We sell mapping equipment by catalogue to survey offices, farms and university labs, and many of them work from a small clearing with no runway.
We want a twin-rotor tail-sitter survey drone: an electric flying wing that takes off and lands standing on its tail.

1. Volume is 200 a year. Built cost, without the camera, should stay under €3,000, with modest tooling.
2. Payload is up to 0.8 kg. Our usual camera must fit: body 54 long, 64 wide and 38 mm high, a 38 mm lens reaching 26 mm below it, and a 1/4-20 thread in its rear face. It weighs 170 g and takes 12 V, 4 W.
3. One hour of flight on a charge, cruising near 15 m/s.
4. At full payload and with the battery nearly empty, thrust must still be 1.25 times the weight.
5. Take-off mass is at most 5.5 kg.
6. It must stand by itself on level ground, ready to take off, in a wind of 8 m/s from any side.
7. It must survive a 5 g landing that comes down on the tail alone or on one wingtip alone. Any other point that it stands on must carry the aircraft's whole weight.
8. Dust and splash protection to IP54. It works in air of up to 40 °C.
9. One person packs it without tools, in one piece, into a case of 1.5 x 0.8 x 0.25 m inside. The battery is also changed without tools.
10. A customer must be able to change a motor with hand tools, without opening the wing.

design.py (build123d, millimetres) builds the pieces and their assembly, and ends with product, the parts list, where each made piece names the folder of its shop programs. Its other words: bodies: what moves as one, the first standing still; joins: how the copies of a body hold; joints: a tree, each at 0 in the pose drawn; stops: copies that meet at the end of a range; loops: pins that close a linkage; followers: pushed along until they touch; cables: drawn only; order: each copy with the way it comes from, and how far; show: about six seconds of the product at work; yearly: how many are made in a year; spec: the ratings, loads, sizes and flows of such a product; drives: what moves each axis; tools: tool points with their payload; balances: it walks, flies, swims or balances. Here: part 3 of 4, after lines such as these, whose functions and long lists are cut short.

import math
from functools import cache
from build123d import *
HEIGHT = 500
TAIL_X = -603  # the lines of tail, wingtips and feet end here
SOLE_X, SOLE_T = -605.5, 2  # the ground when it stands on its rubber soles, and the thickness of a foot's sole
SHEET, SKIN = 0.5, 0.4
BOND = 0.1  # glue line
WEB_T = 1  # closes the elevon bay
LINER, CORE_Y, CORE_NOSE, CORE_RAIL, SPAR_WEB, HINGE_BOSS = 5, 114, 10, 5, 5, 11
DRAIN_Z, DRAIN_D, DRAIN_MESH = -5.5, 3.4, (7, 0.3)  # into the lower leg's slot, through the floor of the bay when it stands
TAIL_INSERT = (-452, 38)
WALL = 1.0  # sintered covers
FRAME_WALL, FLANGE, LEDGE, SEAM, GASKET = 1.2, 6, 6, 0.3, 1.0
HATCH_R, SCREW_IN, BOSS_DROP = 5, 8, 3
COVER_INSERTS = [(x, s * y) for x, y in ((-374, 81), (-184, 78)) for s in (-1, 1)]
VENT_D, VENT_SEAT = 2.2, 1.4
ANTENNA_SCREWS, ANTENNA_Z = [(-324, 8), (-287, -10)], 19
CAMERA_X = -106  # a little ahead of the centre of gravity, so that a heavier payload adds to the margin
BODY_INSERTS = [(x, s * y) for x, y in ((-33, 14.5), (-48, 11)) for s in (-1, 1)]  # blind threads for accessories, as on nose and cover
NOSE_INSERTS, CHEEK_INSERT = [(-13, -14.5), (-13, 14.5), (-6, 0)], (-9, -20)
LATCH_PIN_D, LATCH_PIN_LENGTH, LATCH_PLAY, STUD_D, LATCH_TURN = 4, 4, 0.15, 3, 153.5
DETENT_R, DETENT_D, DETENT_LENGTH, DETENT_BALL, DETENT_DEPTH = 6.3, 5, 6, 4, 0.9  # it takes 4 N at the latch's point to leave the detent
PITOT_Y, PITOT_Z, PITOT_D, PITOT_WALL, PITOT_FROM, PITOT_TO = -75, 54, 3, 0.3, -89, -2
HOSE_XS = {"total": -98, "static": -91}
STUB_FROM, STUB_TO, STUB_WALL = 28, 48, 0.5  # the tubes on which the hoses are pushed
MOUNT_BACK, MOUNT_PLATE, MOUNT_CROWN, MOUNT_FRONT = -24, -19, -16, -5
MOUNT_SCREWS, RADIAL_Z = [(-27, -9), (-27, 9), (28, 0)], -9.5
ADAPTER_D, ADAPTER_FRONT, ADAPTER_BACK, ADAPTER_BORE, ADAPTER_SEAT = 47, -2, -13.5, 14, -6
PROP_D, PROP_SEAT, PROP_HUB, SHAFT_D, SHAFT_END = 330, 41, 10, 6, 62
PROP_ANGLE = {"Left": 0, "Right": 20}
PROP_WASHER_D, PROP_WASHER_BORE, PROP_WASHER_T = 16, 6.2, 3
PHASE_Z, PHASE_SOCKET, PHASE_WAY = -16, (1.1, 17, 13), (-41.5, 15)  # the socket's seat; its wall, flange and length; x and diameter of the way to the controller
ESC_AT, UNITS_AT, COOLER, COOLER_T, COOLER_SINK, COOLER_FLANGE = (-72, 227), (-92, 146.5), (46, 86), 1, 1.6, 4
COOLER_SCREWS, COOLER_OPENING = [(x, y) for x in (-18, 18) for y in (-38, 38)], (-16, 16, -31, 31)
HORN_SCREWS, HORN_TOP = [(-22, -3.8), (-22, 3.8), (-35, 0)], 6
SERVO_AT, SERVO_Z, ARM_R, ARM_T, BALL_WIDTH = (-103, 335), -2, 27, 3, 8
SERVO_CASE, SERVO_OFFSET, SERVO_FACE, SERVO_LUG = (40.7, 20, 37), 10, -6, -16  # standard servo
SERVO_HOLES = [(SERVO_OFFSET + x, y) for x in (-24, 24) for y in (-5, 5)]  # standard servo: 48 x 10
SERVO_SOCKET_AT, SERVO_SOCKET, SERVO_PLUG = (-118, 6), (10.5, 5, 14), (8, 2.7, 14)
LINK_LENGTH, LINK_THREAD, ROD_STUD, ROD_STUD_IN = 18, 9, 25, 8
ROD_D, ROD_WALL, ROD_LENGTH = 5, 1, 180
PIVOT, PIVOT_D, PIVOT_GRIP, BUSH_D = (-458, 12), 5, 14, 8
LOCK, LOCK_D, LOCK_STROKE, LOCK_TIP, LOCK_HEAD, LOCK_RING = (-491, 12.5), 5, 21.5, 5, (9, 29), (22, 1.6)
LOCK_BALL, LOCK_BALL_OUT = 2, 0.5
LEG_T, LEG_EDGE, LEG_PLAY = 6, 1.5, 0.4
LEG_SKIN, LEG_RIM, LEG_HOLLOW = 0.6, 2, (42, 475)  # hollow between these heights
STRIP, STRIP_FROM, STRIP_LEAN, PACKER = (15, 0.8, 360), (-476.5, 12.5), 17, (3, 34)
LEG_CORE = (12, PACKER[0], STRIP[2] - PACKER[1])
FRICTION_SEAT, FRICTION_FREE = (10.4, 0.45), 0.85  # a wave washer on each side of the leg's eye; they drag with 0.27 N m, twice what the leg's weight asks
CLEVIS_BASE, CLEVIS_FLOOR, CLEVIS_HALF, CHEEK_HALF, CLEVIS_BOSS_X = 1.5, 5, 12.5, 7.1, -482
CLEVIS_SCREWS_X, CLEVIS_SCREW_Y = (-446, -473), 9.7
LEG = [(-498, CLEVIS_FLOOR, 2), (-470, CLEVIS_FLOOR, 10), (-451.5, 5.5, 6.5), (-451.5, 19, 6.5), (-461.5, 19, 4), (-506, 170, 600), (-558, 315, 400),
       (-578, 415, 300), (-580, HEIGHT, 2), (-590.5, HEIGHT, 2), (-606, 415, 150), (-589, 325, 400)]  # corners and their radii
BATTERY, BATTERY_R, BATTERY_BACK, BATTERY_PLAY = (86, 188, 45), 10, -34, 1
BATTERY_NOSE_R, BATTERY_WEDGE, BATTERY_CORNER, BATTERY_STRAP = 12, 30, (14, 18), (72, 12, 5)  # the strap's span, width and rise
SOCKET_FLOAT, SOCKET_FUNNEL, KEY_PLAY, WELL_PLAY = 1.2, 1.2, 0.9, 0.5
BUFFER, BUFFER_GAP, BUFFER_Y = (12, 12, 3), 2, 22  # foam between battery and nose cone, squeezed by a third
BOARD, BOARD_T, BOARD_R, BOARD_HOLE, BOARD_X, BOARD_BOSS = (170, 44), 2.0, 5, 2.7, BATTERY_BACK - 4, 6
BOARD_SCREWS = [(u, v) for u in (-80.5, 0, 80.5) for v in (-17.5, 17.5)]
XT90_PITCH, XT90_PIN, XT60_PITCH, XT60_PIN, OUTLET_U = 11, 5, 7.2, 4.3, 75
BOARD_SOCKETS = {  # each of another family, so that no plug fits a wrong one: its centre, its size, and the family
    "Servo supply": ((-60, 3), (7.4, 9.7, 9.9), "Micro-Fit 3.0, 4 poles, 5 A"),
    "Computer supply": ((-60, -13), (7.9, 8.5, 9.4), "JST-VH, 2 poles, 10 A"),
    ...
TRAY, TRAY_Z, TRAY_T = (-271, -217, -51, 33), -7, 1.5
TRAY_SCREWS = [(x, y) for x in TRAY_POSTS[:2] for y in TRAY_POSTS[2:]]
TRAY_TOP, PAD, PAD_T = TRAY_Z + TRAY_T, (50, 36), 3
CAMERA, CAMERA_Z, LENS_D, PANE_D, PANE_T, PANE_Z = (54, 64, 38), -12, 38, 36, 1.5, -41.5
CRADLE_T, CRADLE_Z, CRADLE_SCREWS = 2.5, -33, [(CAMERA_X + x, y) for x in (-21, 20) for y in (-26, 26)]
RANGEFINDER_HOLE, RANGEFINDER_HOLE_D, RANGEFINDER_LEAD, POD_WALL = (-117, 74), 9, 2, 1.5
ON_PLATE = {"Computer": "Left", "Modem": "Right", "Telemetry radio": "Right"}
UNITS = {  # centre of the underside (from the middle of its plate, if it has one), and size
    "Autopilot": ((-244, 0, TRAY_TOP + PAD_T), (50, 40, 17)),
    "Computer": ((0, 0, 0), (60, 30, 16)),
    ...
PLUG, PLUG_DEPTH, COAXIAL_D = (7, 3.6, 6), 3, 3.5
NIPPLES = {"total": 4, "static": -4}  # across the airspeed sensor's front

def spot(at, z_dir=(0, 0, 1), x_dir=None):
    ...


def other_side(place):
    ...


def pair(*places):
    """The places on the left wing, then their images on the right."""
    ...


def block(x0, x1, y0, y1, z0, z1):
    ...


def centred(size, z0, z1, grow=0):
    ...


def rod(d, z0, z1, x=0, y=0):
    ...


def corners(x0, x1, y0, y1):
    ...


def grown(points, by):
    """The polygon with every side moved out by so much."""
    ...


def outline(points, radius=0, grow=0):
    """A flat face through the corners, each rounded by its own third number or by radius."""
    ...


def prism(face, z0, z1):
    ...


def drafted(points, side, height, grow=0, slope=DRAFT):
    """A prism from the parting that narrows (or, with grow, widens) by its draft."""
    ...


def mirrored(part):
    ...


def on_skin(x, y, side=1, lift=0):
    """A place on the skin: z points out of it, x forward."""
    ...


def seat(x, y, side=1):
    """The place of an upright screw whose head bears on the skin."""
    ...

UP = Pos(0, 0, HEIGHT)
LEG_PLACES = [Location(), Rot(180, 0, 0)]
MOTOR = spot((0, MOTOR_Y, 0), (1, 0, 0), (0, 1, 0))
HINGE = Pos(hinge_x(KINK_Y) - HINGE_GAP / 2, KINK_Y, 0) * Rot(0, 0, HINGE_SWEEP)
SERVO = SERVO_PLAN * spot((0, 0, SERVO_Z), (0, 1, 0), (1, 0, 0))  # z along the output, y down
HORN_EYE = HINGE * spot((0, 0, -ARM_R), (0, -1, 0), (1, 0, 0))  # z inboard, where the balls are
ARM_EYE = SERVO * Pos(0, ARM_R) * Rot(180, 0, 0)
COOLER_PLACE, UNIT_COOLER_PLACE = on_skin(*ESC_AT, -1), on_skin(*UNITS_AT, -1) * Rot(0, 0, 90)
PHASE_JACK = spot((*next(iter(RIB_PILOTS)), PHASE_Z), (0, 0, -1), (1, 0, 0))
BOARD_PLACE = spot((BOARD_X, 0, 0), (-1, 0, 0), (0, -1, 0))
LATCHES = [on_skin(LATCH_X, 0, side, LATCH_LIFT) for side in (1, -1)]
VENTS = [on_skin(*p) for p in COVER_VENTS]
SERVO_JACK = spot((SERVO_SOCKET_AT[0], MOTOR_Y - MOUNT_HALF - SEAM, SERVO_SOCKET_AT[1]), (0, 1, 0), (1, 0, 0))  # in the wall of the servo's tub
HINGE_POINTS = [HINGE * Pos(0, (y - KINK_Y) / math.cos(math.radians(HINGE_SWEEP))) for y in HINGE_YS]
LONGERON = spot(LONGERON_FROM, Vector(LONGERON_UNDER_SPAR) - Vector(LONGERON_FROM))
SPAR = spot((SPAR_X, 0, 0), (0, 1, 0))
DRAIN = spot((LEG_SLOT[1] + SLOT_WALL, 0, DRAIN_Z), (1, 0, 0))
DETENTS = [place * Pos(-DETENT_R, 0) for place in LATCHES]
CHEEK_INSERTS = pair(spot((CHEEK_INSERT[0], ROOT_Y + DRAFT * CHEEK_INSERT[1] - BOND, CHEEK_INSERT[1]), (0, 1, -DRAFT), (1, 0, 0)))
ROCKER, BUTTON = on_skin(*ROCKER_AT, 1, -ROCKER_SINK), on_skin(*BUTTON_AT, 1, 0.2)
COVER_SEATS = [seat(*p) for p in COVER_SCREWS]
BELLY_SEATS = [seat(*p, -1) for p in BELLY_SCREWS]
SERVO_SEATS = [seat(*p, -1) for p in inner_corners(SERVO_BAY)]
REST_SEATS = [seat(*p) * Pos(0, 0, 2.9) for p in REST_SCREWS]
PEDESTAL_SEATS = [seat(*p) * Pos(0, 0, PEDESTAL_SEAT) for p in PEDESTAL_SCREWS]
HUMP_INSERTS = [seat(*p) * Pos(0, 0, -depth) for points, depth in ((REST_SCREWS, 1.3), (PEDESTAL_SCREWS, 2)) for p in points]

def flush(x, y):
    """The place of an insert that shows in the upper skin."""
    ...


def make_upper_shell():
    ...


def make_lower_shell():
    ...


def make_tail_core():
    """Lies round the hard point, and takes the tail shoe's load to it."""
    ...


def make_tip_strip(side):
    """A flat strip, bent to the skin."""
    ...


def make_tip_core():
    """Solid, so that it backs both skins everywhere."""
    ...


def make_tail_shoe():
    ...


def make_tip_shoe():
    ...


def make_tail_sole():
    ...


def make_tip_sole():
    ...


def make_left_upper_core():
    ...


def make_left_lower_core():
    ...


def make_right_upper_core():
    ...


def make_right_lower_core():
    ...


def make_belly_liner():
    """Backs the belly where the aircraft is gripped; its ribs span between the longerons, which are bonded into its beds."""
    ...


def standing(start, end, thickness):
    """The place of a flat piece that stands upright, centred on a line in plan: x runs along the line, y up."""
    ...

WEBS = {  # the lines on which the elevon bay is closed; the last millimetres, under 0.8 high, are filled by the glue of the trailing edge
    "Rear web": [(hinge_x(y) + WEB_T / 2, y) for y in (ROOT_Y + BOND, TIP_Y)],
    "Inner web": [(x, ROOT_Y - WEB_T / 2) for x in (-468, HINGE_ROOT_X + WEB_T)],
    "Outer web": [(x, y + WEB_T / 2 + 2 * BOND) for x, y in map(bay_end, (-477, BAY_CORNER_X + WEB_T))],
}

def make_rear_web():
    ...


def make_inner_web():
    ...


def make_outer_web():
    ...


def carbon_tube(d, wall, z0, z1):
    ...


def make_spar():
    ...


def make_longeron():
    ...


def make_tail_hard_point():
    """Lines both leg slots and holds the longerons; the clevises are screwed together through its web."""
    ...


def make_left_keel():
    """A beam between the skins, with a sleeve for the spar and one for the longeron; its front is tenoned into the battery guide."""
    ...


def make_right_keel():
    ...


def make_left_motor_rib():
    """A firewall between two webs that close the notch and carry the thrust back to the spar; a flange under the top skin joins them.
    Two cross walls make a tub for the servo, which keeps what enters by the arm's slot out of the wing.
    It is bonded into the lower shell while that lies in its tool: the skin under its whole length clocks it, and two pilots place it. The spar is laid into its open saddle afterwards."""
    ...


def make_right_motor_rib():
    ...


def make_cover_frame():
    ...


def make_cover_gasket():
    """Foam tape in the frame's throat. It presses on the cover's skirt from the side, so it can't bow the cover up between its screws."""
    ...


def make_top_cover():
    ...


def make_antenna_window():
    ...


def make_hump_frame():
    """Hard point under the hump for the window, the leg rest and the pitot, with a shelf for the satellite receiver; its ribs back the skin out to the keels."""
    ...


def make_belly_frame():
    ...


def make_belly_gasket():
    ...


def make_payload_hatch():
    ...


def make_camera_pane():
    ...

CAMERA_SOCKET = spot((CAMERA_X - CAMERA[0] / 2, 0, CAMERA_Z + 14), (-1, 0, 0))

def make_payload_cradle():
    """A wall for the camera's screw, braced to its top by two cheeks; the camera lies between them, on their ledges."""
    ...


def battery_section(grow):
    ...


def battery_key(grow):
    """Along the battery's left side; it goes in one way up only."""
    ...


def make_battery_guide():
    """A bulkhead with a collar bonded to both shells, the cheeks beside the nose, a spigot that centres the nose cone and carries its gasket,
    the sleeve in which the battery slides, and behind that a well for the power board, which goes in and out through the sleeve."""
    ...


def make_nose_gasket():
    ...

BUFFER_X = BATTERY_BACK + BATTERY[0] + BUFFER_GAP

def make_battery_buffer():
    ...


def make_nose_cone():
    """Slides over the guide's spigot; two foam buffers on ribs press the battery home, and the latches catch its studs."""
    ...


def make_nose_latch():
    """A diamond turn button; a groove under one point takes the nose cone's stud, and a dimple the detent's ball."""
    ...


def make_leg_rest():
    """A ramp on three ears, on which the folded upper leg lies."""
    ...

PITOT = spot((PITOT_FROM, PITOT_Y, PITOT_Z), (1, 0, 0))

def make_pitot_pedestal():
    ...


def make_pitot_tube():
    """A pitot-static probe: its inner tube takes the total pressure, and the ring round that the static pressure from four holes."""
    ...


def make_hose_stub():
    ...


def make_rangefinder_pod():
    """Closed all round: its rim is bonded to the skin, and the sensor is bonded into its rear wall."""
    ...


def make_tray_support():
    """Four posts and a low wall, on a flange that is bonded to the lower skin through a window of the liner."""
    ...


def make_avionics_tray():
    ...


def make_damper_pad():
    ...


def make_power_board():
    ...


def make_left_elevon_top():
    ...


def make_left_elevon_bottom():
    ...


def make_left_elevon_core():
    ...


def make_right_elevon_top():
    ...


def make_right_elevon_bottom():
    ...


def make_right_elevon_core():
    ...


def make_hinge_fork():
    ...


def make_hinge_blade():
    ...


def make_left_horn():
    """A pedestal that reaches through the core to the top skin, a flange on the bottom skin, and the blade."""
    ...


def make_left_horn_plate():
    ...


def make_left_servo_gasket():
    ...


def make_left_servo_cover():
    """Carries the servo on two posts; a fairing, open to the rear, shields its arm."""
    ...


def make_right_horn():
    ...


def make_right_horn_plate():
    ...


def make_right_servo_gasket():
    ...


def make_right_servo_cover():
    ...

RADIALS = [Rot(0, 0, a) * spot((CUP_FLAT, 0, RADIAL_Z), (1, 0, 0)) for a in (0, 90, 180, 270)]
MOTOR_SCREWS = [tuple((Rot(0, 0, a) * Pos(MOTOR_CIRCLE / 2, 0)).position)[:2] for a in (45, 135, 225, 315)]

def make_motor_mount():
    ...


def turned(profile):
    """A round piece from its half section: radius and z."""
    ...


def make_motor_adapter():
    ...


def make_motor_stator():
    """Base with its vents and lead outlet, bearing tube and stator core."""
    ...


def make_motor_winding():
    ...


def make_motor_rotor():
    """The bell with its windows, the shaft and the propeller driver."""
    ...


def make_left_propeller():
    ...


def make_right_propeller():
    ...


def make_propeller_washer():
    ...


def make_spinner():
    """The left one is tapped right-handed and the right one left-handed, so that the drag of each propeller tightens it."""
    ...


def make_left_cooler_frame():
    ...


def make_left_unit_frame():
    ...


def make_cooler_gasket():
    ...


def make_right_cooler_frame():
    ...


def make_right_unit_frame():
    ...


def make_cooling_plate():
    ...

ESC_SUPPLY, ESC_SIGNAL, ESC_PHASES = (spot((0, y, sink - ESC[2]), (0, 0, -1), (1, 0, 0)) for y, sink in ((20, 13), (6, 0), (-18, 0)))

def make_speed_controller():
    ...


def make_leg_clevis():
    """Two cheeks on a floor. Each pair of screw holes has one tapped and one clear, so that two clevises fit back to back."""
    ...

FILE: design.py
PIVOT_PLACE = spot((PIVOT[0], -CHEEK_HALF, PIVOT[1]), (0, -1, 0), (1, 0, 0))
LOCK_PLACE = spot((LOCK[0], CHEEK_HALF, LOCK[1]), (0, 1, 0), (1, 0, 0))
LOCK_HOLE, LOCK_GRIP = LOCK_D + 0.1, CHEEK_HALF + CLEVIS_HALF
STRIP_PLACE = Pos(STRIP_FROM[0], 0, STRIP_FROM[1]) * Rot(0, -STRIP_LEAN, 0)
STRIP_Y = (LEG_T / 2 - LEG_SKIN + PACKER[0] / 2) / 2


def leg_hollow():
    """The room inside a leg, with a slot that takes the strips down into the root."""
    inner = Face(outline(LEG).outer_wire().offset_2d(-LEG_RIM))
    face = (inner & outline(corners(TAIL_X - 20, PIVOT[0], *LEG_HOLLOW))).face()
    face = face.fillet_2d(3.2, [v for v in face.vertices() if round(v.Y, 3) in LEG_HOLLOW])
    slot = Pos(*STRIP_FROM) * Rot(0, 0, STRIP_LEAN) * outline(corners(-STRIP[0] / 2 - BOND, STRIP[0] / 2 + BOND, -3.2, 60), 3.2)
    return Plane.XZ * (face + slot).clean().face()


def friction_seat(side):
    return spot((PIVOT[0], side * LEG_T / 2, PIVOT[1]), (0, side, 0)) * Pos(0, 0, -FRICTION_SEAT[1])


@cache
def make_left_leg_half():
    """Two halves are bonded into a hollow leg with a solid root."""
    with BuildPart() as part:
        extrude(Plane.XZ * outline(LEG), LEG_T / 2, dir=(0, 1, 0))
        fillet(part.faces().sort_by(Axis.Y)[-1].edges(), LEG_EDGE)
        extrude(leg_hollow(), LEG_T / 2 - LEG_SKIN, dir=(0, 1, 0), mode=Mode.SUBTRACT)
        add([PIVOT_PLACE * rod(BUSH_D, -20, 0), LOCK_PLACE * rod(LOCK_HOLE, -20, 0), friction_seat(1) * rod(FRICTION_SEAT[0], 0, 1)], mode=Mode.SUBTRACT)
    return part.part


def make_right_leg_half():
    return mirrored(make_left_leg_half())


def make_leg_strip():
    with BuildPart() as part:
        Box(*STRIP, align=(Align.CENTER, Align.CENTER, Align.MIN))
    return part.part


def make_foot_sole():
    """A rubber strip along the edge on which a leg stands."""
    behind = lambda by: Pos(-by, 0) * outline(LEG)
    foot = (behind(BOND + SOLE_T) & outline(corners(SOLE_X - 5, -592, 390, 440))).face()
    with BuildPart() as part:
        extrude(Plane.XZ * (foot - behind(BOND)).face(), LEG_T / 2, both=True)
    return part.part


def make_leg_packer():
    """Fills the root between the strips, where the clevis bears."""
    with BuildPart() as part:
        with BuildSketch():
            RectangleRounded(STRIP[0], PACKER[1], 1)
        extrude(amount=PACKER[0])
    return part.part


def make_leg_core():
    with BuildPart() as part:
        Box(*LEG_CORE, align=(Align.CENTER, Align.CENTER, Align.MIN))
    return part.part


BUSH_OUTSIDE, BUSH_BORE, BUSH_LENGTH = BUSH_D + 0.08, PIVOT_D + 0.1, LEG_T - 2 * FRICTION_SEAT[1] - 0.1


def make_leg_bush():
    r = BUSH_OUTSIDE / 2
    return turned([(BUSH_BORE / 2, 0), (r, 0), (r, BUSH_LENGTH - 0.4), (r - 0.4, BUSH_LENGTH), (BUSH_BORE / 2, BUSH_LENGTH)])


# ================================================================ bought parts
def socketed(blank, across, top, depth):
    with BuildPart() as part:
        add(blank)
        with BuildSketch(Plane.XY.offset(top)):
            RegularPolygon(across / 2, 6, major_radius=False)
        extrude(amount=-depth, mode=Mode.SUBTRACT)
    return part.part


@cache
def make_button_screw(d, length):
    """ISO 7380"""
    r, k, key = {2.5: (2.35, 1.4, 1.5), 3: (2.85, 1.65, 2)}[d]
    with BuildPart() as part:
        with BuildSketch(Plane.XZ):
            with BuildLine():
                Polyline((0.41 * r, k), (0, k), (0, -length), (d / 2 - 0.3, -length), (d / 2, 0.3 - length), (d / 2, 0), (r, 0), (r, 0.15 * k))
                RadiusArc((r, 0.15 * k), (0.41 * r, k), -1.15 * r)
            make_face()
        revolve(axis=Axis.Z)
    return socketed(part.part, key * 0.95, k, 0.6 * k)


@cache
def make_cap_screw(d, length):
    """ISO 4762"""
    r, key = {2.5: (2.25, 2), 3: (2.75, 2.5)}[d]
    return socketed(turned([(0, -length), (d / 2 - 0.3, -length), (d / 2, 0.3 - length), (d / 2, 0), (r, 0), (r, d - 0.3), (r - 0.25, d), (0, d)]), key, d, d / 2)


@cache
def make_tapping_screw(d, length):
    r, k = 0.955 * d, 0.83 * d
    with BuildPart() as part:
        add(turned([(0, -length), (0.2, -length), (d / 2, 0.8 * d - length), (d / 2, 0), (r, 0), (r, 0.55 * k), (0.67 * r, k), (0, k)]))
        with BuildSketch(Plane.XY.offset(k)):
            Rectangle(d, 0.5)
            Rectangle(0.5, d)
        extrude(amount=-k / 2, mode=Mode.SUBTRACT)
    return part.part


@cache
def make_ring(bore, outside, z0, z1):
    """Washers and heat-set inserts."""
    return turned([(bore / 2, z0), (outside / 2, z0), (outside / 2, z1), (bore / 2, z1)])


@cache
def make_nut(d, across, hexagon, height):
    with BuildPart() as part:
        with BuildSketch():
            RegularPolygon(across / 2, 6, major_radius=False)
        extrude(amount=hexagon)
        if height > hexagon:
            add(rod(0.94 * across, hexagon, height))
        add(rod(d, 0, height), mode=Mode.SUBTRACT)
    return part.part


def make_friction_washer():
    return make_ring(5.3, 10, 0, FRICTION_FREE)


def make_detent_body():
    r, bore, seat = DETENT_D / 2, DETENT_BALL / 2 + 0.02, DETENT_DEPTH - DETENT_BALL / 2
    floor = -DETENT_BALL - 0.05
    return turned([(0, -DETENT_LENGTH - BOND), (r, -DETENT_LENGTH - BOND), (r, -BOND), (bore - 0.1, -BOND), (bore - 0.1, seat + 0.6), (bore, seat + 0.6), (bore, floor), (0, floor)])


def make_ball(d):
    with BuildPart() as part:
        Sphere(d / 2)
    return part.part


def make_latch_screw():
    """Its shoulder is tightened on the insert, so that the latch turns without undoing it."""
    with BuildPart() as part:
        add(make_button_screw(3, LATCH_PIN_LENGTH + 4.5))
        add(rod(LATCH_PIN_D, -LATCH_PIN_LENGTH, 0))
    return part.part


def make_pivot_pin():
    """Low-head shoulder screw, 5 x 14 with an M4 end; its shoulder ends inside the far cheek, so that the nut clamps it to the clevis."""
    r, grip = PIVOT_D / 2 - 0.02, PIVOT_GRIP
    return socketed(turned([(0, -grip - 7), (2, -grip - 7), (2, -grip), (r, -grip), (r, 0), (4, 0), (4, 2), (3.4, 2.8), (0, 2.8)]), 3, 2.8, 2)


LOCK_BALL_AT = (LOCK_D / 2 + LOCK_BALL_OUT - LOCK_BALL / 2, 0, -LOCK_GRIP - 0.9)


def ball_bore(d, travel):
    """Its mouth is closed over the ball."""
    r = d / 2 + 0.02
    return Solid.make_sphere(r) + rod(2 * r, -r - travel - 0.05, 0)


def make_lock_pin():
    """A ball-lock pin through both cheeks, with its release button and pull ring. The aircraft's weight on one foot loads it with 550 N, 65 MPa in bending."""
    r, tip, (head, length), (ring, wire) = LOCK_D / 2 - 0.03, -LOCK_GRIP - LOCK_TIP, LOCK_HEAD, LOCK_RING
    blank = turned([(0, tip), (r - 0.7, tip), (r, tip + 1), (r, 0), (head / 2, 0), (head / 2, length - 11), (3, length - 10), (3, length - 8), (head / 2, length - 7), (head / 2, length - 3), (2.5, length - 3), (2.5, length), (0, length)])
    with BuildPart() as part:
        add(blank)
        with Locations((0, 0, length - 5 + (ring - wire) / 2)):
            Torus((ring - wire) / 2, wire / 2, rotation=(90, 0, 0))
        add(spot(LOCK_BALL_AT, (1, 0, 0)) * ball_bore(LOCK_BALL, LOCK_BALL_OUT), mode=Mode.SUBTRACT)
    return part.part


def spline_25t(grow=0):
    return outline([tuple((Rot(0, 0, k * 7.2) * Pos(0, (2.95 if k % 2 else 2.7) + grow)).position)[:2] for k in range(50)])


def make_servo_case():
    length, width, height = SERVO_CASE
    with BuildPart() as part:
        with BuildSketch(Plane.XY.offset(SERVO_FACE - 1.5)):
            with Locations((SERVO_OFFSET, 0)):
                RectangleRounded(length, width, 1.5)
        extrude(amount=1.5 - height)
        add([rod(13, SERVO_FACE - 2, SERVO_FACE), block(SERVO_OFFSET - 27, SERVO_OFFSET + 27, -8.5, 8.5, SERVO_LUG, SERVO_LUG + 2.5)])
        add([rod(3.4, SERVO_LUG, SERVO_LUG + 2.5, *p) for p in SERVO_HOLES], mode=Mode.SUBTRACT)
        add([rod(6.05, SERVO_FACE - 8, SERVO_FACE), rod(9, SERVO_FACE - 10.1, SERVO_FACE - 8)], mode=Mode.SUBTRACT)
    return part.part


def make_servo_output():
    with BuildPart() as part:
        add([rod(8.5, SERVO_FACE - 10.05, SERVO_FACE - 8.05), rod(6, SERVO_FACE - 8.05, SERVO_FACE + 1), prism(spline_25t(), SERVO_FACE + 1, -1)])
        add(rod(3, -8, -1), mode=Mode.SUBTRACT)
    return part.part


def make_servo_arm():
    with BuildPart() as part:
        add(prism(outline([(-4.6, 0, 0), (4.6, 0, 0), (3.5, ARM_R + 3.5, 3.2), (-3.5, ARM_R + 3.5, 3.2)]), -ARM_T / 2, ARM_T / 2))
        add(rod(11, SERVO_FACE + 1.5, ARM_T / 2))
        add([prism(spline_25t(0.01), SERVO_FACE, -1), rod(3.2, -1, 2), rod(3, -2, 2, 0, ARM_R)], mode=Mode.SUBTRACT)
    return part.part


def make_link_ball():
    with BuildPart() as part:
        Sphere(3)
        Cylinder(2.1, BALL_WIDTH)
        Hole(1.52)
    return part.part


def make_ball_link():
    with BuildPart() as part:
        Cylinder(4.8, 3.6)
        add(spot((0, 0, 0), (1, 0, 0)) * Solid.make_cone(1.7, 2.75, 4, Plane((0, 0, 4))))
        add(spot((0, 0, 0), (1, 0, 0)) * (rod(5.5, 8, LINK_LENGTH) - rod(3, LINK_LENGTH - LINK_THREAD, LINK_LENGTH)))
        Sphere(3.03, mode=Mode.SUBTRACT)
    return part.part


def make_pushrod():
    return carbon_tube(ROD_D, ROD_WALL - BOND / 2, 0, ROD_LENGTH)


def make_rod_stud():
    with BuildPart() as part:
        Cylinder(1.5, ROD_STUD, align=(Align.CENTER, Align.CENTER, Align.MAX))
    return part.part


def make_rocker_switch():
    with BuildPart() as part:
        add([block(-10.5, 10.5, -7.5, 7.5, 0, 2), block(-9.5, 9.5, -6.35, 6.35, -11, 0)])
        add([block(x - 0.4, x + 0.4, -2.4, 2.4, -17.1, -11) for x in (-3.5, 3.5)])
        with BuildSketch(Plane.XZ):
            Polygon((-8.3, 2), (8.3, 2), (8.3, 2.6), (0, 3.1), (-7.5, 5.1), (-8.3, 3), align=None)
        extrude(amount=5, both=True)
    return part.part


def make_arming_button():
    return turned([(0, -14), (3.4, -14), (3.4, -8), (4, -8), (4, 0), (6.5, 0), (6.5, 2), (4.2, 7), (0, 7)])


def make_button_cap():
    return turned([(0, 7), (3.6, 7), (3.6, 11.4), (3, 12), (0, 12)])


def xt_outline(length, width):
    """The keyed outline of an XT connector: two corners are cut off, at the minus pole."""
    a, b = length / 2, width / 2
    return [(-a, -b), (a - 2.5, -b), (a, 2.5 - b), (a, b - 2.5), (a - 2.5, b), (-a, b)]


def xt_housing(length, width, z0, z1):
    return prism(outline(xt_outline(length, width)), z0, z1)


XT90 = (21, 10, 19)


def make_battery_plug():
    with BuildPart() as part:
        add(xt_housing(*XT90[:2], -XT90[2], 0))
        chamfer(part.faces().sort_by(Axis.Z)[0].edges(), 0.6)
        add([rod(XT90_PIN, 0, BOARD_T + 1.5, s * XT90_PITCH / 2) for s in (1, -1)])
    return part.part


def make_battery():
    """Its front is a wedge that fills the nose, with a strap to pull it by. Its XT90 socket floats behind a funnel; the pocket is the room that this gives the plug."""
    (length, width, height), (span, strap, rise), wedge = BATTERY, BATTERY_STRAP, math.radians(BATTERY_WEDGE)
    front, (back, inward) = BATTERY_BACK + length, BATTERY_CORNER
    apex = front + BATTERY_NOSE_R * (1 / math.sin(wedge) - 1)
    shoulder = apex - height / 2 / math.tan(wedge)
    side_view = Plane.XZ * outline([(shoulder - 20, height / 2), (shoulder, height / 2, BATTERY_NOSE_R), (apex, 0, BATTERY_NOSE_R), (shoulder, -height / 2, BATTERY_NOSE_R), (shoulder - 20, -height / 2),
                                    (shoulder - 20, -height), (apex + 9, -height), (apex + 9, height), (shoulder - 20, height)])
    loop = lambda inset: Plane.YZ * outline([(inset - span / 2, -1, 0), (span / 2 - inset, -1, 0), (span / 2 - rise - inset, rise - inset, 3), (rise + inset - span / 2, rise - inset, 3)])
    pocket, mouth = grown(xt_outline(*XT90[:2]), SOCKET_FLOAT), BOARD_PLACE * Pos(0, 0, BOARD_X - BATTERY_BACK)
    with BuildPart() as part:
        add(Solid.extrude(Pos(BATTERY_BACK, 0, 0) * battery_section(0), (length + 1, 0, 0)))
        chamfer(part.faces().sort_by(Axis.X)[0].edges(), 1)
        extrude(side_view, width, both=True, mode=Mode.SUBTRACT)
        add([prism(outline([(front + back, s * (width / 2 - 2 * inward)), (front + back, s * (width / 2 + inward)), (front - 2 * back, s * (width / 2 + inward))]), -height, height) for s in (1, -1)], mode=Mode.SUBTRACT)
        add(Pos(shoulder, 0, height / 2) * Rot(0, BATTERY_WEDGE, 0) * Solid.extrude(Pos(rise, 0) * (loop(0) - loop(WALL)).faces().sort_by(SortBy.AREA)[-1], (strap, 0, 0)))
        add([BOARD_PLACE * prism(outline(pocket), -XT90[2] - BOND, 0), mouth * drafted(grown(pocket, SOCKET_FUNNEL), -1, 2.5, slope=SOCKET_FUNNEL / 2), battery_key(KEY_PLAY)], mode=Mode.SUBTRACT)
    return part.part


OUTLETS = [BOARD_PLACE * Pos(u, 0, BOARD_T) * Rot(0, 0, -90) for u in (-OUTLET_U, OUTLET_U)]


def make_power_socket():
    with BuildPart() as part:
        add([xt_housing(16, 8.2, 0, 8), xt_housing(13.5, 6.2, 8, 15)])
        add([rod(XT60_PIN, -BOARD_T - 1.5, 0, s * XT60_PITCH / 2) for s in (1, -1)])
    return part.part


def make_power_plug():
    with BuildPart() as part:
        add(xt_housing(16, 8.2, 8, 24))
        add(xt_housing(13.46, 6.16, 8, 15), mode=Mode.SUBTRACT)
    return part.part


def board_socket(name):
    return BOARD_PLACE * Pos(*BOARD_SOCKETS[name][0], BOARD_T)


def board_plug_housing(name, tight=0):
    """One corner is cut off, as a key."""
    length, width, height = BOARD_SOCKETS[name][1]
    a, b = length / 2 - 0.6 + tight, width / 2 - 0.6
    return prism(outline([(-a, -b), (a, -b), (a, b - 1), (a - 1, b), (-a, b)]), height / 3, height + 3)


def make_board_socket(name):
    size = BOARD_SOCKETS[name][1]
    with BuildPart() as part:
        Box(*size, align=(Align.CENTER, Align.CENTER, Align.MIN))
        add(board_plug_housing(name), mode=Mode.SUBTRACT)
    return part.part


def make_board_plug(name):
    with BuildPart() as part:
        add(board_plug_housing(name, 0.02))
    return part.part


def phase_outline(grow=0):
    """The keyed outline of an MT60 plug: three poles in a triangle, one corner squarer than the others."""
    return outline([(*tuple((Rot(0, 0, 120 * k) * Pos(9, 0)).position)[:2], r + grow) for k, r in enumerate((2.5, 3.2, 3.2))], grow=grow)


def phase_housing(tight=0):
    return prism(phase_outline(tight / 2), -7, 9)


def make_motor_socket():
    """It is potted into the motor rib, with its flange outside."""
    wall, flange, length = PHASE_SOCKET
    with BuildPart() as part:
        add([prism(phase_outline(wall), -length, 0), rod(flange, 0, WALL)])
        add(phase_housing(), mode=Mode.SUBTRACT)
    return part.part


def make_motor_plug():
    with BuildPart() as part:
        add(phase_housing(0.04))
    return part.part


def servo_plug_housing(tight=0):
    a, b = SERVO_PLUG[0] / 2 + tight, SERVO_PLUG[1] / 2
    return prism(outline([(-a, -b), (a, -b), (a, b - 0.8), (a - 0.8, b), (0.8 - a, b), (-a, b - 0.8)]), -6, SERVO_PLUG[2] - 6)


def make_servo_socket():
    with BuildPart() as part:
        add([centred(SERVO_SOCKET, 1 - SERVO_SOCKET[2], 1), centred(SERVO_SOCKET, BOND, 1, 1)])
        add(servo_plug_housing(), mode=Mode.SUBTRACT)
    return part.part


def make_servo_plug():
    with BuildPart() as part:
        add(servo_plug_housing(0.02))
    return part.part


def make_camera_screw():
    return socketed(turned([(0, -7.5), (3.175, -7.5), (3.175, 0), (5.5, 0), (5.5, 3), (0, 3)]), 4, 3, 2)


def make_grommet():
    r, bore, back = RANGEFINDER_HOLE_D / 2, RANGEFINDER_LEAD, -SKIN - 0.3
    return turned([(bore / 2, 1.6), (r + 1.5, 1.6), (r + 1.5, 0.1), (r, 0.1), (r, back), (r + 1.5, back), (r + 1.5, back - 1.5), (bore / 2, back - 1.5)])


def make_vent_membrane():
    with BuildPart() as part:
        Cylinder(3, 0.3, align=(Align.CENTER, Align.CENTER, Align.MIN))
    return part.part


def make_drain_mesh():
    with BuildPart() as part:
        Cylinder(DRAIN_MESH[0] / 2, DRAIN_MESH[1], align=(Align.CENTER, Align.CENTER, Align.MIN))
    return part.part


def make_telemetry_antenna():
    with BuildPart() as part:
        with BuildSketch():
            RectangleRounded(46, 12, 2)
        extrude(amount=2)
    return part.part


# Sockets of the electronic units: the face that each lies in, how far across that face from its middle, and how high (on top: how far forward).
# The units on a cooling plate have theirs on top, so that they pass its opening with the plugs on.
PORTS = {
    "Autopilot": {"power": ("+x", -14, 5), "rangefinder": ("+x", 14, 5), "satellite": ("+x", 0, 12), "camera": ("+x", 3, 5), "arming": ("+x", -12, 12),
                  "left motor": ("+y", 17, 12), "left servo": ("+y", 7, 12), "computer": ("+y", -3, 12),
                  "right motor": ("-y", 17, 12), "right servo": ("-y", 7, 12), "radio": ("-y", -3, 12), "airspeed": ("-y", -18, 8)},
    "Computer": {"autopilot": ("+z", 7, -20), "power": ("+z", 0, 20), "modem": ("+z", -7, -20)},
    "Telemetry radio": {"autopilot": ("+z", 7, -18), "left antenna": ("+z", -2, -18), "right antenna": ("+z", -9, -18)},
    "Modem": {"computer": ("+z", -7, -21), "antenna": ("+z", 6, -21)},
    "Airspeed sensor": {"autopilot": ("-x", 0, 5)},
    "Satellite receiver": {"autopilot": ("-x", 0, 4)},
    "Cellular antenna": {"modem": ("-y", 12, 3)},
    "Rangefinder": {"autopilot": ("+x", 0, 6)},
    "Camera": {"power": ("-y", 14, 12), "autopilot": ("-x", 14, 32)},
}
CASES = UNITS | {"Camera": ((CAMERA_X, 0, CAMERA_Z), CAMERA)}


def socket(unit, name):
    """The mouth of a socket on its unit; z points out."""
    face, across, up = PORTS[unit][name]
    (length, width, height), sign = CASES[unit][1], 1 if face[0] == "+" else -1
    if face[1] == "z":
        return spot((up, across, height), (0, 0, 1), (0, 1, 0))
    if face[1] == "x":
        return spot((sign * length / 2, across, up), (sign, 0, 0), (0, 1, 0))
    return spot((across, sign * width / 2, up), (0, sign, 0), (1, 0, 0))


def unit_place(unit):
    plate = on_skin(*UNITS_AT, -1, -COOLER_SINK) * Rot(180, 0, 0)
    return {"Left": plate, "Right": other_side(plate)}.get(ON_PLATE.get(unit), Location()) * Pos(CASES[unit][0])


def port(unit, name):
    return unit_place(unit) * socket(unit, name)


def plug_housing(tight=0):
    return xt_housing(PLUG[0] + tight, PLUG[1] + 2, -PLUG_DEPTH, PLUG[2] - PLUG_DEPTH) & block(-9, 9, -PLUG[1] / 2, PLUG[1] / 2, -9, 9)


def make_signal_plug():
    housing = plug_housing(0.04)
    with BuildPart() as part:
        add(housing)
    return part.part


def is_coaxial(unit, name):
    return "antenna" in unit + name


def make_coaxial_plug():
    with BuildPart() as part:
        add(rod(COAXIAL_D + 0.04, -PLUG_DEPTH, PLUG[2] - PLUG_DEPTH))
    return part.part


TAPPED = {"Cellular antenna": (3, -6, 6, ANTENNA_SCREWS)}  # thread, depth, from height, centres


def make_unit(name):
    """An electronic unit in its case, with its sockets and tapped holes."""
    (x, y, _), (length, width, height) = CASES[name]
    with BuildPart() as part:
        with BuildSketch():
            RectangleRounded(length, width, 1.5)
        extrude(amount=height)
        add([socket(name, key) * (rod(COAXIAL_D, -PLUG_DEPTH, 0) if is_coaxial(name, key) else plug_housing()) for key in PORTS[name]], mode=Mode.SUBTRACT)
        if name in TAPPED:
            d, depth, z, points = TAPPED[name]
            add([rod(d, z, z + depth, px - x, py - y) for px, py in points], mode=Mode.SUBTRACT)
        if name == "Camera":
            add(rod(LENS_D, -26, 0) - rod(LENS_D - 8, -26, -24))
            add(Pos(-x, -y, -CAMERA_Z) * CAMERA_SOCKET * rod(6.35, -6.5, 0), mode=Mode.SUBTRACT)  # 1/4-20
        if name == "Airspeed sensor":
            add([spot((length / 2, across, 6), (1, 0, 0)) * (rod(3, 0, 5) - rod(1.6, 0, 5)) for across in NIPPLES.values()])
        if name == "Rangefinder":
            add([spot((-length / 2, s * 6, height / 2), (1, 0, 0)) * rod(9, 0, 1) for s in (1, -1)], mode=Mode.SUBTRACT)
    return part.part


# ================================================================ places of the copies
HANDS = {"Left": 1, "Right": 2}  # copies come left first
LEVELS = {"upper": 1, "lower": 2}
MOTORS, SERVOS, HINGES, PHASE_JACKS = pair(MOTOR), pair(SERVO), pair(HINGE), pair(PHASE_JACK)
COOLERS = pair(COOLER_PLACE) + pair(UNIT_COOLER_PLACE)
ARM_BALL, HORN_BALL = (eye * Pos(0, 0, ARM_T / 2 + BALL_WIDTH / 2) for eye in (ARM_EYE, HORN_EYE))
ROD_LINE = ARM_BALL.position - HORN_BALL.position  # it runs with the airflow, 7 degrees askew on its balls
ROD_SIDE = ROD_LINE.cross(Plane(HORN_BALL).z_dir).cross(ROD_LINE)
ARM_LINK, HORN_LINK = spot(ARM_BALL.position, ROD_SIDE, -ROD_LINE), spot(HORN_BALL.position, ROD_SIDE, ROD_LINE)
ROD_PLACE = HORN_LINK * spot(((ROD_LINE.length - ROD_LENGTH) / 2, 0, 0), (1, 0, 0), (0, 1, 0))
PLUGS = {piece: [(unit, name) for unit in PORTS for name in PORTS[unit] if is_coaxial(unit, name) == (piece == "Coaxial plug")] for piece in ("Signal plug", "Coaxial plug")}
CONTROLLERS = [place * Pos(0, 0, -COOLER_SINK) * Rot(0, 0, turn) for place, turn in zip(COOLERS, (0, 180))]
SERVO_JACKS = [SERVO_JACK, other_side(SERVO_JACK)]
ANTENNA_AT = (-261, CORE_Y, -8)
TIP_STRIPS = ("Tip strip", "Facing tip strip")  # on the left wing, the upper and the lower one; the right tip is the left one turned over


def each(bases, places):
    return [base * place for base in bases for place in places]


def sunk(places, depth):
    return [place * Pos(0, 0, -depth) for place in places]


def upright(points, z):
    return [Pos(x, y, z) for x, y in points]


def on_line(line, thickness):
    return [standing(*((x, s * y) for x, y in line), thickness) for s in (1, -1)]


def on_both(name, places):
    """Places that differ for the mirrored pieces of each wing."""
    return {f"Left {name}-1": places, f"Right {name}-1": [other_side(p) for p in places]}


BOARD_SEATS = [BOARD_PLACE * spot((*p, BOARD_T), (0, 0, -1)) for p in BOARD_SCREWS]
INSERTS = {  # the piece that each insert is melted into
    "Insert M3": {"Cover frame-1": sunk(COVER_SEATS, BOSS_DROP), "Belly frame-1": sunk(BELLY_SEATS, BOSS_DROP),
                  **on_both("motor rib", each([MOTOR], upright(MOUNT_SCREWS, MOUNT_BACK)) + sunk(SERVO_SEATS, BOSS_DROP)), "Tray support-1": upright(TRAY_SCREWS, TRAY_Z), "Battery guide-1": LATCHES},
    "Insert M2.5": {"Hump frame-1": HUMP_INSERTS, "Battery guide-1": BOARD_SEATS, **on_both("cooler frame", each([COOLER_PLACE], upright(COOLER_SCREWS, -COOLER_SINK))),
                    **on_both("unit frame", each([UNIT_COOLER_PLACE], upright(COOLER_SCREWS, -COOLER_SINK)))},
    "Insert M2": {"Top cover-1": [flush(*p) for p in COVER_INSERTS], "Nose cone-1": [flush(*p) for p in NOSE_INSERTS], "Battery guide-1": sunk([flush(*p) for p in BODY_INSERTS], 1.4) + CHEEK_INSERTS,
                  "Tail hard point-1": sunk([flush(*TAIL_INSERT)], 0.8)},
}
PLACES = {
    **{name: on_line(line, WEB_T) for name, line in WEBS.items()},
    **{name: [place for places in hosts.values() for place in places] for name, hosts in INSERTS.items()},
    **{name: [unit_place(name)] for name in CASES},
    "Spar": [SPAR],
    "Longeron": pair(LONGERON),
    "Tip shoe": LEG_PLACES,
    **dict.fromkeys(("Tip core", "Tip sole", "Foot sole", *TIP_STRIPS), LEG_PLACES),
    "Telemetry antenna": pair(spot(ANTENNA_AT, (0, -1, 0), (1, 0, 0))),
    "Cover screw": COVER_SEATS,
    **{f"{end} antenna screw": [seat(*p)] for end, p in zip(("Rear", "Front"), ANTENNA_SCREWS)},
    "Vent membrane": [place * spot((0, 0, -VENT_SEAT), (0, 0, -1)) for place in VENTS],
    "Battery buffer": [spot((BUFFER_X, y, 0), (-1, 0, 0), (0, 1, 0)) for y in (BUFFER_Y, -BUFFER_Y)],
    "Hatch screw": BELLY_SEATS,
    "Camera pane": [Pos(CAMERA_X, 0, PANE_Z)],
    "Cradle screw": upright(CRADLE_SCREWS, CRADLE_Z + CRADLE_T),
    "Camera screw": [CAMERA_SOCKET * Pos(0, 0, CRADLE_T)],
    "Nose latch": LATCHES,
    "Detent body": DETENTS,
    "Detent ball": sunk(DETENTS, DETENT_BALL / 2 - DETENT_DEPTH),
    "Latch screw": sunk(LATCHES, -LATCH_PIN_LENGTH),
    "Rest screw": REST_SEATS,
    "Pitot tube": [PITOT],
    "Hose stub": [Pos(x, PITOT_Y, STUB_FROM) for x in HOSE_XS.values()],
    "Pedestal screw": PEDESTAL_SEATS,
    "Rocker switch": [ROCKER],
    "Arming button": [BUTTON],
    "Button cap": [BUTTON],
    "Button nut": [BUTTON * spot((0, 0, -2.5), (0, 0, -1))],
    "Power board": [BOARD_PLACE],
    "Battery plug": [BOARD_PLACE],
    "Power socket": OUTLETS,
    "Power plug": OUTLETS + each(CONTROLLERS, [ESC_SUPPLY]),
    **{f"{name} {part}": [board_socket(name)] for name in BOARD_SOCKETS for part in ("socket", "plug")},
    "Board screw": sunk(BOARD_SEATS, -BOARD_T),
    "Avionics tray": [Pos(0, 0, TRAY_Z)],
    "Tray screw": upright(TRAY_SCREWS, TRAY_TOP),
    "Damper pad": [Pos(*UNITS["Autopilot"][0][:2], TRAY_TOP)],
    "Signal plug": [port(*p) for p in PLUGS["Signal plug"]] + each(CONTROLLERS, [ESC_SIGNAL]),
    "Coaxial plug": [port(*p) for p in PLUGS["Coaxial plug"]],
    "Motor plug": each(CONTROLLERS, [ESC_PHASES]) + PHASE_JACKS,
    "Motor socket": PHASE_JACKS,
    "Motor mount": MOTORS,
    "Motor adapter": MOTORS,
    "Motor stator": MOTORS,
    "Motor winding": MOTORS,
    **{f"{hand} motor rotor": [motor] for hand, motor in zip(HANDS, MOTORS)},
    "Motor screw": each(MOTORS, [spot((*p, ADAPTER_SEAT), (0, 0, -1)) for p in MOTOR_SCREWS]),
    "Radial screw": each(MOTORS, RADIALS),
    "Mount screw": each(MOTORS, upright(MOUNT_SCREWS, MOUNT_PLATE)),
    **{f"{hand} propeller": [motor * Pos(0, 0, PROP_SEAT) * Rot(0, 0, PROP_ANGLE[hand])] for hand, motor in zip(HANDS, MOTORS)},
    "Propeller washer": sunk(MOTORS, -PROP_SEAT - PROP_HUB),

    **{f"{hand} spinner": sunk([motor], -PROP_SEAT - PROP_HUB - PROP_WASHER_T) for hand, motor in zip(HANDS, MOTORS)},
    "Grommet": [on_skin(*RANGEFINDER_HOLE, -1)],
    "Drain mesh": [DRAIN],
    **dict.fromkeys(("Servo socket", "Servo plug"), SERVO_JACKS),
    "Cooler gasket": sunk(COOLERS, COOLER_SINK + GASKET),
    "Cooling plate": sunk(COOLERS, COOLER_SINK),
    "Speed controller": CONTROLLERS,
    "Cooler screw": each(COOLERS, upright(COOLER_SCREWS, COOLER_T - COOLER_SINK)),
    **dict.fromkeys(("Hinge fork", "Hinge blade"), pair(*HINGE_POINTS)),
    "Horn screw": pair(*each([HINGE], upright(HORN_SCREWS, HORN_TOP))),
    "Servo case": SERVOS,
    **dict.fromkeys(("Servo output", "Servo arm"), [SERVO, SERVOS[1] * Rot(0, 0, 180)]),
    "Arm screw": sunk(SERVOS, -ARM_T / 2),
    "Servo screw": pair(*each([SERVO], upright(SERVO_HOLES, SERVO_LUG + 2.5))),
    "Servo cover screw": pair(*SERVO_SEATS),
    "Pushrod": pair(ROD_PLACE),
    "Rod nut": pair(*(link * spot((LINK_LENGTH, 0, 0), (1, 0, 0)) for link in (ARM_LINK, HORN_LINK))),
    "Rod stud": pair(*(link * spot((LINK_LENGTH - ROD_STUD_IN, 0, 0), (-1, 0, 0)) for link in (ARM_LINK, HORN_LINK))),
    "Ball link": pair(ARM_LINK, HORN_LINK),
    "Link ball": pair(ARM_BALL, HORN_BALL),
    "Arm bolt": sunk(pair(ARM_BALL), -BALL_WIDTH / 2),
    "Horn bolt": sunk(pair(HORN_BALL), -BALL_WIDTH / 2),
    "Horn nut": pair(HORN_EYE * spot((0, 0, -ARM_T / 2), (0, 0, -1))),
    "Leg clevis": LEG_PLACES,
    "Clevis screw": each(LEG_PLACES, upright([(x, -CLEVIS_SCREW_Y) for x in CLEVIS_SCREWS_X], CLEVIS_FLOOR)),
    **{f"{hand} leg half": LEG_PLACES for hand in HANDS},
    "Leg bush": each(LEG_PLACES, [PIVOT_PLACE * Pos(0, 0, -CHEEK_HALF - BUSH_LENGTH / 2)]),
    "Pivot pin": each(LEG_PLACES, [PIVOT_PLACE]),
    "Pivot nut": each(LEG_PLACES, [PIVOT_PLACE * spot((0, 0, -2 * CHEEK_HALF), (0, 0, -1))]),
    "Leg strip": each(LEG_PLACES, [STRIP_PLACE * Pos(0, s * STRIP_Y) for s in (1, -1)]),
    "Leg packer": each(LEG_PLACES, [STRIP_PLACE * spot((0, -PACKER[0] / 2, PACKER[1] / 2), (0, 1, 0), (1, 0, 0))]),
    "Leg core": each(LEG_PLACES, [STRIP_PLACE * Pos(0, 0, PACKER[1])]),
    "Friction washer": each(LEG_PLACES, [friction_seat(s) for s in (1, -1)]),
    "Lock pin": each(LEG_PLACES, [LOCK_PLACE]),
    "Lock ball": each(LEG_PLACES, [LOCK_PLACE * Pos(LOCK_BALL_AT)]),
}


def copies(name, piece):
    return [UP * place * piece for place in PLACES[name]]


if __name__ == "__main__":
    assembly = Compound(children=[
        UP * make_lower_shell(),  # Lower shell-1
        UP * make_upper_shell(),  # Upper shell-1
        UP * make_tail_core(),  # Tail core-1
        *copies("Tip core", make_tip_core()),  # Tip core
        *copies("Tip strip", make_tip_strip(1)),  # Tip strip
        *copies("Facing tip strip", make_tip_strip(-1)),  # Facing tip strip
        UP * make_tail_shoe(),  # Tail shoe-1
        *copies("Tip shoe", make_tip_shoe()),  # Tip shoe
        UP * make_tail_sole(),  # Tail sole-1
        *copies("Tip sole", make_tip_sole()),  # Tip sole
        UP * make_left_lower_core(),  # Left lower core-1
        UP * make_left_upper_core(),  # Left upper core-1
        UP * make_right_lower_core(),  # Right lower core-1
        UP * make_right_upper_core(),  # Right upper core-1
        UP * make_belly_liner(),  # Belly liner-1
        *copies("Drain mesh", make_drain_mesh()),  # Drain mesh
        *copies("Rear web", make_rear_web()),  # Rear web
        *copies("Inner web", make_inner_web()),  # Inner web
        *copies("Outer web", make_outer_web()),  # Outer web
        *copies("Spar", make_spar()),  # Spar
        *copies("Longeron", make_longeron()),  # Longeron
        UP * make_left_keel(),  # Left keel-1
        UP * make_right_keel(),  # Right keel-1
        UP * make_tail_hard_point(),  # Tail hard point-1
        UP * make_left_motor_rib(),  # Left motor rib-1
        UP * make_right_motor_rib(),  # Right motor rib-1
        UP * make_battery_guide(),  # Battery guide-1
        UP * make_cover_frame(),  # Cover frame-1
        UP * make_hump_frame(),  # Hump frame-1
        UP * make_belly_frame(),  # Belly frame-1
        UP * make_left_unit_frame(),  # Left unit frame-1
        UP * make_right_unit_frame(),  # Right unit frame-1
        UP * make_left_cooler_frame(),  # Left cooler frame-1
        UP * make_right_cooler_frame(),  # Right cooler frame-1
        UP * make_tray_support(),  # Tray support-1
        *copies("Insert M3", make_ring(3, 4, -5, 0)),  # Insert M3
        *copies("Insert M2.5", make_ring(2.5, 3.5, -4, 0)),  # Insert M2.5
        *copies("Insert M2", make_ring(2, 3, -3, 0)),  # Insert M2
        UP * make_top_cover(),  # Top cover-1
        UP * make_cover_gasket(),  # Cover gasket-1
        *copies("Cover screw", make_button_screw(3, 8)),  # Cover screw
        *copies("Rocker switch", make_rocker_switch()),  # Rocker switch
        *copies("Arming button", make_arming_button()),  # Arming button
        *copies("Button cap", make_button_cap()),  # Button cap
        *copies("Button nut", make_nut(8, 13, 4, 4)),  # Button nut
        *copies("Cellular antenna", make_unit("Cellular antenna")),  # Cellular antenna
        *copies("Rear antenna screw", make_button_screw(3, 10)),  # Rear antenna screw
        *copies("Front antenna screw", make_button_screw(3, 16)),  # Front antenna screw
        *copies("Vent membrane", make_vent_membrane()),  # Vent membrane
        UP * make_antenna_window(),  # Antenna window-1
        UP * make_nose_cone(),  # Nose cone-1
        UP * make_nose_gasket(),  # Nose gasket-1
        *copies("Battery buffer", make_battery_buffer()),  # Battery buffer
        *copies("Nose latch", make_nose_latch()),  # Nose latch
        *copies("Detent body", make_detent_body()),  # Detent body
        *copies("Detent ball", make_ball(DETENT_BALL)),  # Detent ball
        *copies("Latch screw", make_latch_screw()),  # Latch screw
        UP * make_leg_rest(),  # Leg rest-1
        *copies("Rest screw", make_button_screw(2.5, 8)),  # Rest screw
        UP * make_pitot_pedestal(),  # Pitot pedestal-1
        *copies("Pitot tube", make_pitot_tube()),  # Pitot tube
        *copies("Hose stub", make_hose_stub()),  # Hose stub
        *copies("Pedestal screw", make_button_screw(2.5, 16)),  # Pedestal screw
        UP * make_payload_hatch(),  # Payload hatch-1
        UP * make_belly_gasket(),  # Belly gasket-1
        *copies("Hatch screw", make_button_screw(3, 8)),  # Hatch screw
        *copies("Camera pane", make_camera_pane()),  # Camera pane
        UP * make_payload_cradle(),  # Payload cradle-1
        *copies("Cradle screw", make_tapping_screw(2.9, 9.5)),  # Cradle screw
        *copies("Camera", make_unit("Camera")),  # Camera
        *copies("Camera screw", make_camera_screw()),  # Camera screw
        UP * make_battery(),  # Battery-1
        *copies("Power board", make_power_board()),  # Power board
        *copies("Battery plug", make_battery_plug()),  # Battery plug
        *copies("Power socket", make_power_socket()),  # Power socket
        *copies("Power plug", make_power_plug()),  # Power plug
        *copies("Servo supply socket", make_board_socket("Servo supply")),  # Servo supply socket
        *copies("Servo supply plug", make_board_plug("Servo supply")),  # Servo supply plug
        *copies("Computer supply socket", make_board_socket("Computer supply")),  # Computer supply socket
        *copies("Computer supply plug", make_board_plug("Computer supply")),  # Computer supply plug
        *copies("Camera supply socket", make_board_socket("Camera supply")),  # Camera supply socket
        *copies("Camera supply plug", make_board_plug("Camera supply")),  # Camera supply plug
        *copies("Autopilot supply socket", make_board_socket("Autopilot supply")),  # Autopilot supply socket
        *copies("Autopilot supply plug", make_board_plug("Autopilot supply")),  # Autopilot supply plug
        *copies("Switch socket", make_board_socket("Switch")),  # Switch socket
        *copies("Switch plug", make_board_plug("Switch")),  # Switch plug
        *copies("Board screw", make_button_screw(2.5, 6)),  # Board screw
        *copies("Avionics tray", make_avionics_tray()),  # Avionics tray
        *copies("Tray screw", make_button_screw(3, 6)),  # Tray screw
        *copies("Damper pad", make_damper_pad()),  # Damper pad
        *copies("Autopilot", make_unit("Autopilot")),  # Autopilot
        *copies("Computer", make_unit("Computer")),  # Computer
        *copies("Telemetry radio", make_unit("Telemetry radio")),  # Telemetry radio
        *copies("Modem", make_unit("Modem")),  # Modem
        *copies("Airspeed sensor", make_unit("Airspeed sensor")),  # Airspeed sensor
        *copies("Satellite receiver", make_unit("Satellite receiver")),  # Satellite receiver
        *copies("Telemetry antenna", make_telemetry_antenna()),  # Telemetry antenna
        UP * make_rangefinder_pod(),  # Rangefinder pod-1
        *copies("Rangefinder", make_unit("Rangefinder")),  # Rangefinder
        *copies("Signal plug", make_signal_plug()),  # Signal plug
        *copies("Coaxial plug", make_coaxial_plug()),  # Coaxial plug
        *copies("Motor plug", make_motor_plug()),  # Motor plug
        *copies("Motor socket", make_motor_socket()),  # Motor socket
        *copies("Motor mount", make_motor_mount()),  # Motor mount
        *copies("Motor adapter", make_motor_adapter()),  # Motor adapter
        *copies("Motor stator", make_motor_stator()),  # Motor stator
        *copies("Motor winding", make_motor_winding()),  # Motor winding
        *copies("Left motor rotor", make_motor_rotor()),  # Left motor rotor
        *copies("Right motor rotor", make_motor_rotor()),  # Right motor rotor
        *copies("Motor screw", make_cap_screw(3, 8)),  # Motor screw
        *copies("Radial screw", make_button_screw(3, 8)),  # Radial screw
        *copies("Mount screw", make_button_screw(3, 10)),  # Mount screw
        *copies("Left propeller", make_left_propeller()),  # Left propeller
        *copies("Right propeller", make_right_propeller()),  # Right propeller
        *copies("Propeller washer", make_propeller_washer()),  # Propeller washer
        *copies("Left spinner", make_spinner()),  # Left spinner
        *copies("Right spinner", make_spinner()),  # Right spinner
        *copies("Grommet", make_grommet()),  # Grommet
        *copies("Servo socket", make_servo_socket()),  # Servo socket
        *copies("Servo plug", make_servo_plug()),  # Servo plug
        *copies("Cooler gasket", make_cooler_gasket()),  # Cooler gasket
        *copies("Cooling plate", make_cooling_plate()),  # Cooling plate
        *copies("Speed controller", make_speed_controller()),  # Speed controller
        *copies("Cooler screw", make_button_screw(2.5, 5)),  # Cooler screw
        UP * make_left_elevon_top(),  # Left elevon top-1
        UP * make_left_elevon_bottom(),  # Left elevon bottom-1
        UP * make_left_elevon_core(),  # Left elevon core-1
        UP * make_right_elevon_top(),  # Right elevon top-1
        UP * make_right_elevon_bottom(),  # Right elevon bottom-1
        UP * make_right_elevon_core(),  # Right elevon core-1
        *copies("Hinge fork", make_hinge_fork()),  # Hinge fork
        *copies("Hinge blade", make_hinge_blade()),  # Hinge blade
        UP * make_left_horn(),  # Left horn-1
        UP * make_right_horn(),  # Right horn-1
        UP * make_left_horn_plate(),  # Left horn plate-1
        UP * make_right_horn_plate(),  # Right horn plate-1
        *copies("Horn screw", make_tapping_screw(2.2, 9.5)),  # Horn screw
        UP * make_left_servo_cover(),  # Left servo cover-1
        UP * make_right_servo_cover(),  # Right servo cover-1
        UP * make_left_servo_gasket(),  # Left servo gasket-1
        UP * make_right_servo_gasket(),  # Right servo gasket-1
        *copies("Servo cover screw", make_button_screw(3, 8)),  # Servo cover screw
        *copies("Servo case", make_servo_case()),  # Servo case
        *copies("Servo output", make_servo_output()),  # Servo output
        *copies("Servo screw", make_tapping_screw(2.9, 9.5)),  # Servo screw
        *copies("Servo arm", make_servo_arm()),  # Servo arm
        *copies("Arm screw", make_button_screw(3, 8)),  # Arm screw
        *copies("Pushrod", make_pushrod()),  # Pushrod
        *copies("Rod stud", make_rod_stud()),  # Rod stud
        *copies("Rod nut", make_nut(3, 5.5, 1.5, 1.5)),  # Rod nut
        *copies("Ball link", make_ball_link()),  # Ball link
        *copies("Link ball", make_link_ball()),  # Link ball
        *copies("Arm bolt", make_button_screw(3, 12)),  # Arm bolt
        *copies("Horn bolt", make_button_screw(3, 16)),  # Horn bolt
        *copies("Horn nut", make_nut(3, 5.5, 2.4, 4)),  # Horn nut
        *copies("Leg clevis", make_leg_clevis()),  # Leg clevis
        *copies("Clevis screw", make_cap_screw(2.5, 10)),  # Clevis screw
        *copies("Left leg half", make_left_leg_half()),  # Left leg half
        *copies("Right leg half", make_right_leg_half()),  # Right leg half
        *copies("Leg strip", make_leg_strip()),  # Leg strip
        *copies("Leg packer", make_leg_packer()),  # Leg packer
        *copies("Leg core", make_leg_core()),  # Leg core
        *copies("Foot sole", make_foot_sole()),  # Foot sole
        *copies("Leg bush", make_leg_bush()),  # Leg bush
        *copies("Friction washer", make_friction_washer()),  # Friction washer
        *copies("Pivot pin", make_pivot_pin()),  # Pivot pin
        *copies("Pivot nut", make_nut(4, 7, 3.2, 5)),  # Pivot nut
        *copies("Lock pin", make_lock_pin()),  # Lock pin
        *copies("Lock ball", make_ball(LOCK_BALL)),  # Lock ball
    ])


# ================================================================ the product
RED, BLACK, ANODISED = "#932c35 paint", "#232426 plastic", "#232426 anodised"
X, Y, Z = Vector(1, 0, 0), Vector(0, 1, 0), Vector(0, 0, 1)


def point(place):
    return [round(v, 3) for v in (place.position if isinstance(place, Location) else Vector(place)) + Z * HEIGHT]


def way(direction):
    return [round(v, 6) for v in (Plane(direction).z_dir if isinstance(direction, Location) else direction.normalized())]


def made(material, finish, *names, **more):
    return {name: {"folder": name.lower().replace(" ", "_"), "material": material, "finish": finish, **more} for name in names}


def standard(size, *names, finish="stainless steel"):
    return {name: {"bought": size, "finish": finish} for name in names}


def bought(name, sold_as, grams, finish=BLACK, *threads, **more):
    return {name: {"bought": sold_as, "grams": grams, "finish": finish, **({"threads": list(threads)} if threads else {}), **more}}


def thread(male, d, pitch, start, end, **more):
    return {"male": male, "d": d, "pitch": pitch, "from": list(start), "to": list(end), **more}


def tapped(name):
    (x, y, _), (d, depth, z, points) = CASES[name][0], TAPPED[name]
    return [thread(False, d, {2.5: 0.45, 3: 0.5}[d], (px - x, py - y, z), (px - x, py - y, z + depth)) for px, py in points]


def handed(*names):
    return [f"{hand} {name}" for name in names for hand in HANDS]


def numbered(name, k=None, of=2):
    """All copies of a piece, or the k-th of so many equal shares."""
    count = len(PLACES[name])
    return [f"{name}-{n + 1}" for n in range(count) if k is None or n * of // count == k - 1]


def inserts_of(host):
    hosts = {name: [h for h, places in table.items() for _ in places] for name, table in INSERTS.items()}
    return [f"{name}-{n + 1}" for name in hosts for n, h in enumerate(hosts[name]) if h == host]


def plugs_of(unit):
    return [f"{piece}-{n + 1}" for piece, ports in PLUGS.items() for n, (owner, _) in enumerate(ports) if owner == unit]


def controller_plugs(k):
    """Supply, signal and phases of a speed controller."""
    return [f"Power plug-{len(OUTLETS) + k}", f"Signal plug-{len(PLUGS['Signal plug']) + k}", f"Motor plug-{k}"]


def place_of(copy):
    name, _, n = copy.rpartition("-")
    return PLACES[name][int(n) - 1]


# Each 13 x 6.5 propeller gives 22.6 N in hover at 4.6 kg (7,700 rpm, 0.46 N m, 36 A at 12.1 V), and 32 N at the controller's limit (9,100 rpm, 0.65 N m, 50 A).
MOTOR_UNIT = "brushless outrunner motor 3520, 720 rpm/V, 18 V 900 W, coated windings, two sealed ball bearings, sold as a CW and CCW pair with M6 right-hand and M6 left-hand shafts"
SHAFT_THREAD = (True, SHAFT_D, 1, (0, 0, SHAFT_END), (0, 0, PROP_SEAT + 8))
# An elevon at full travel in the slipstream asks 0.6 N m of its servo.
SERVO_UNIT = "waterproof digital servo 40 x 20, 7.4 V, 3 A at stall, metal gears 300:1, 2 N m"
LOCK_UNIT = f"ball-lock pin {LOCK_D} x 20 with pull ring, hardened stainless steel"
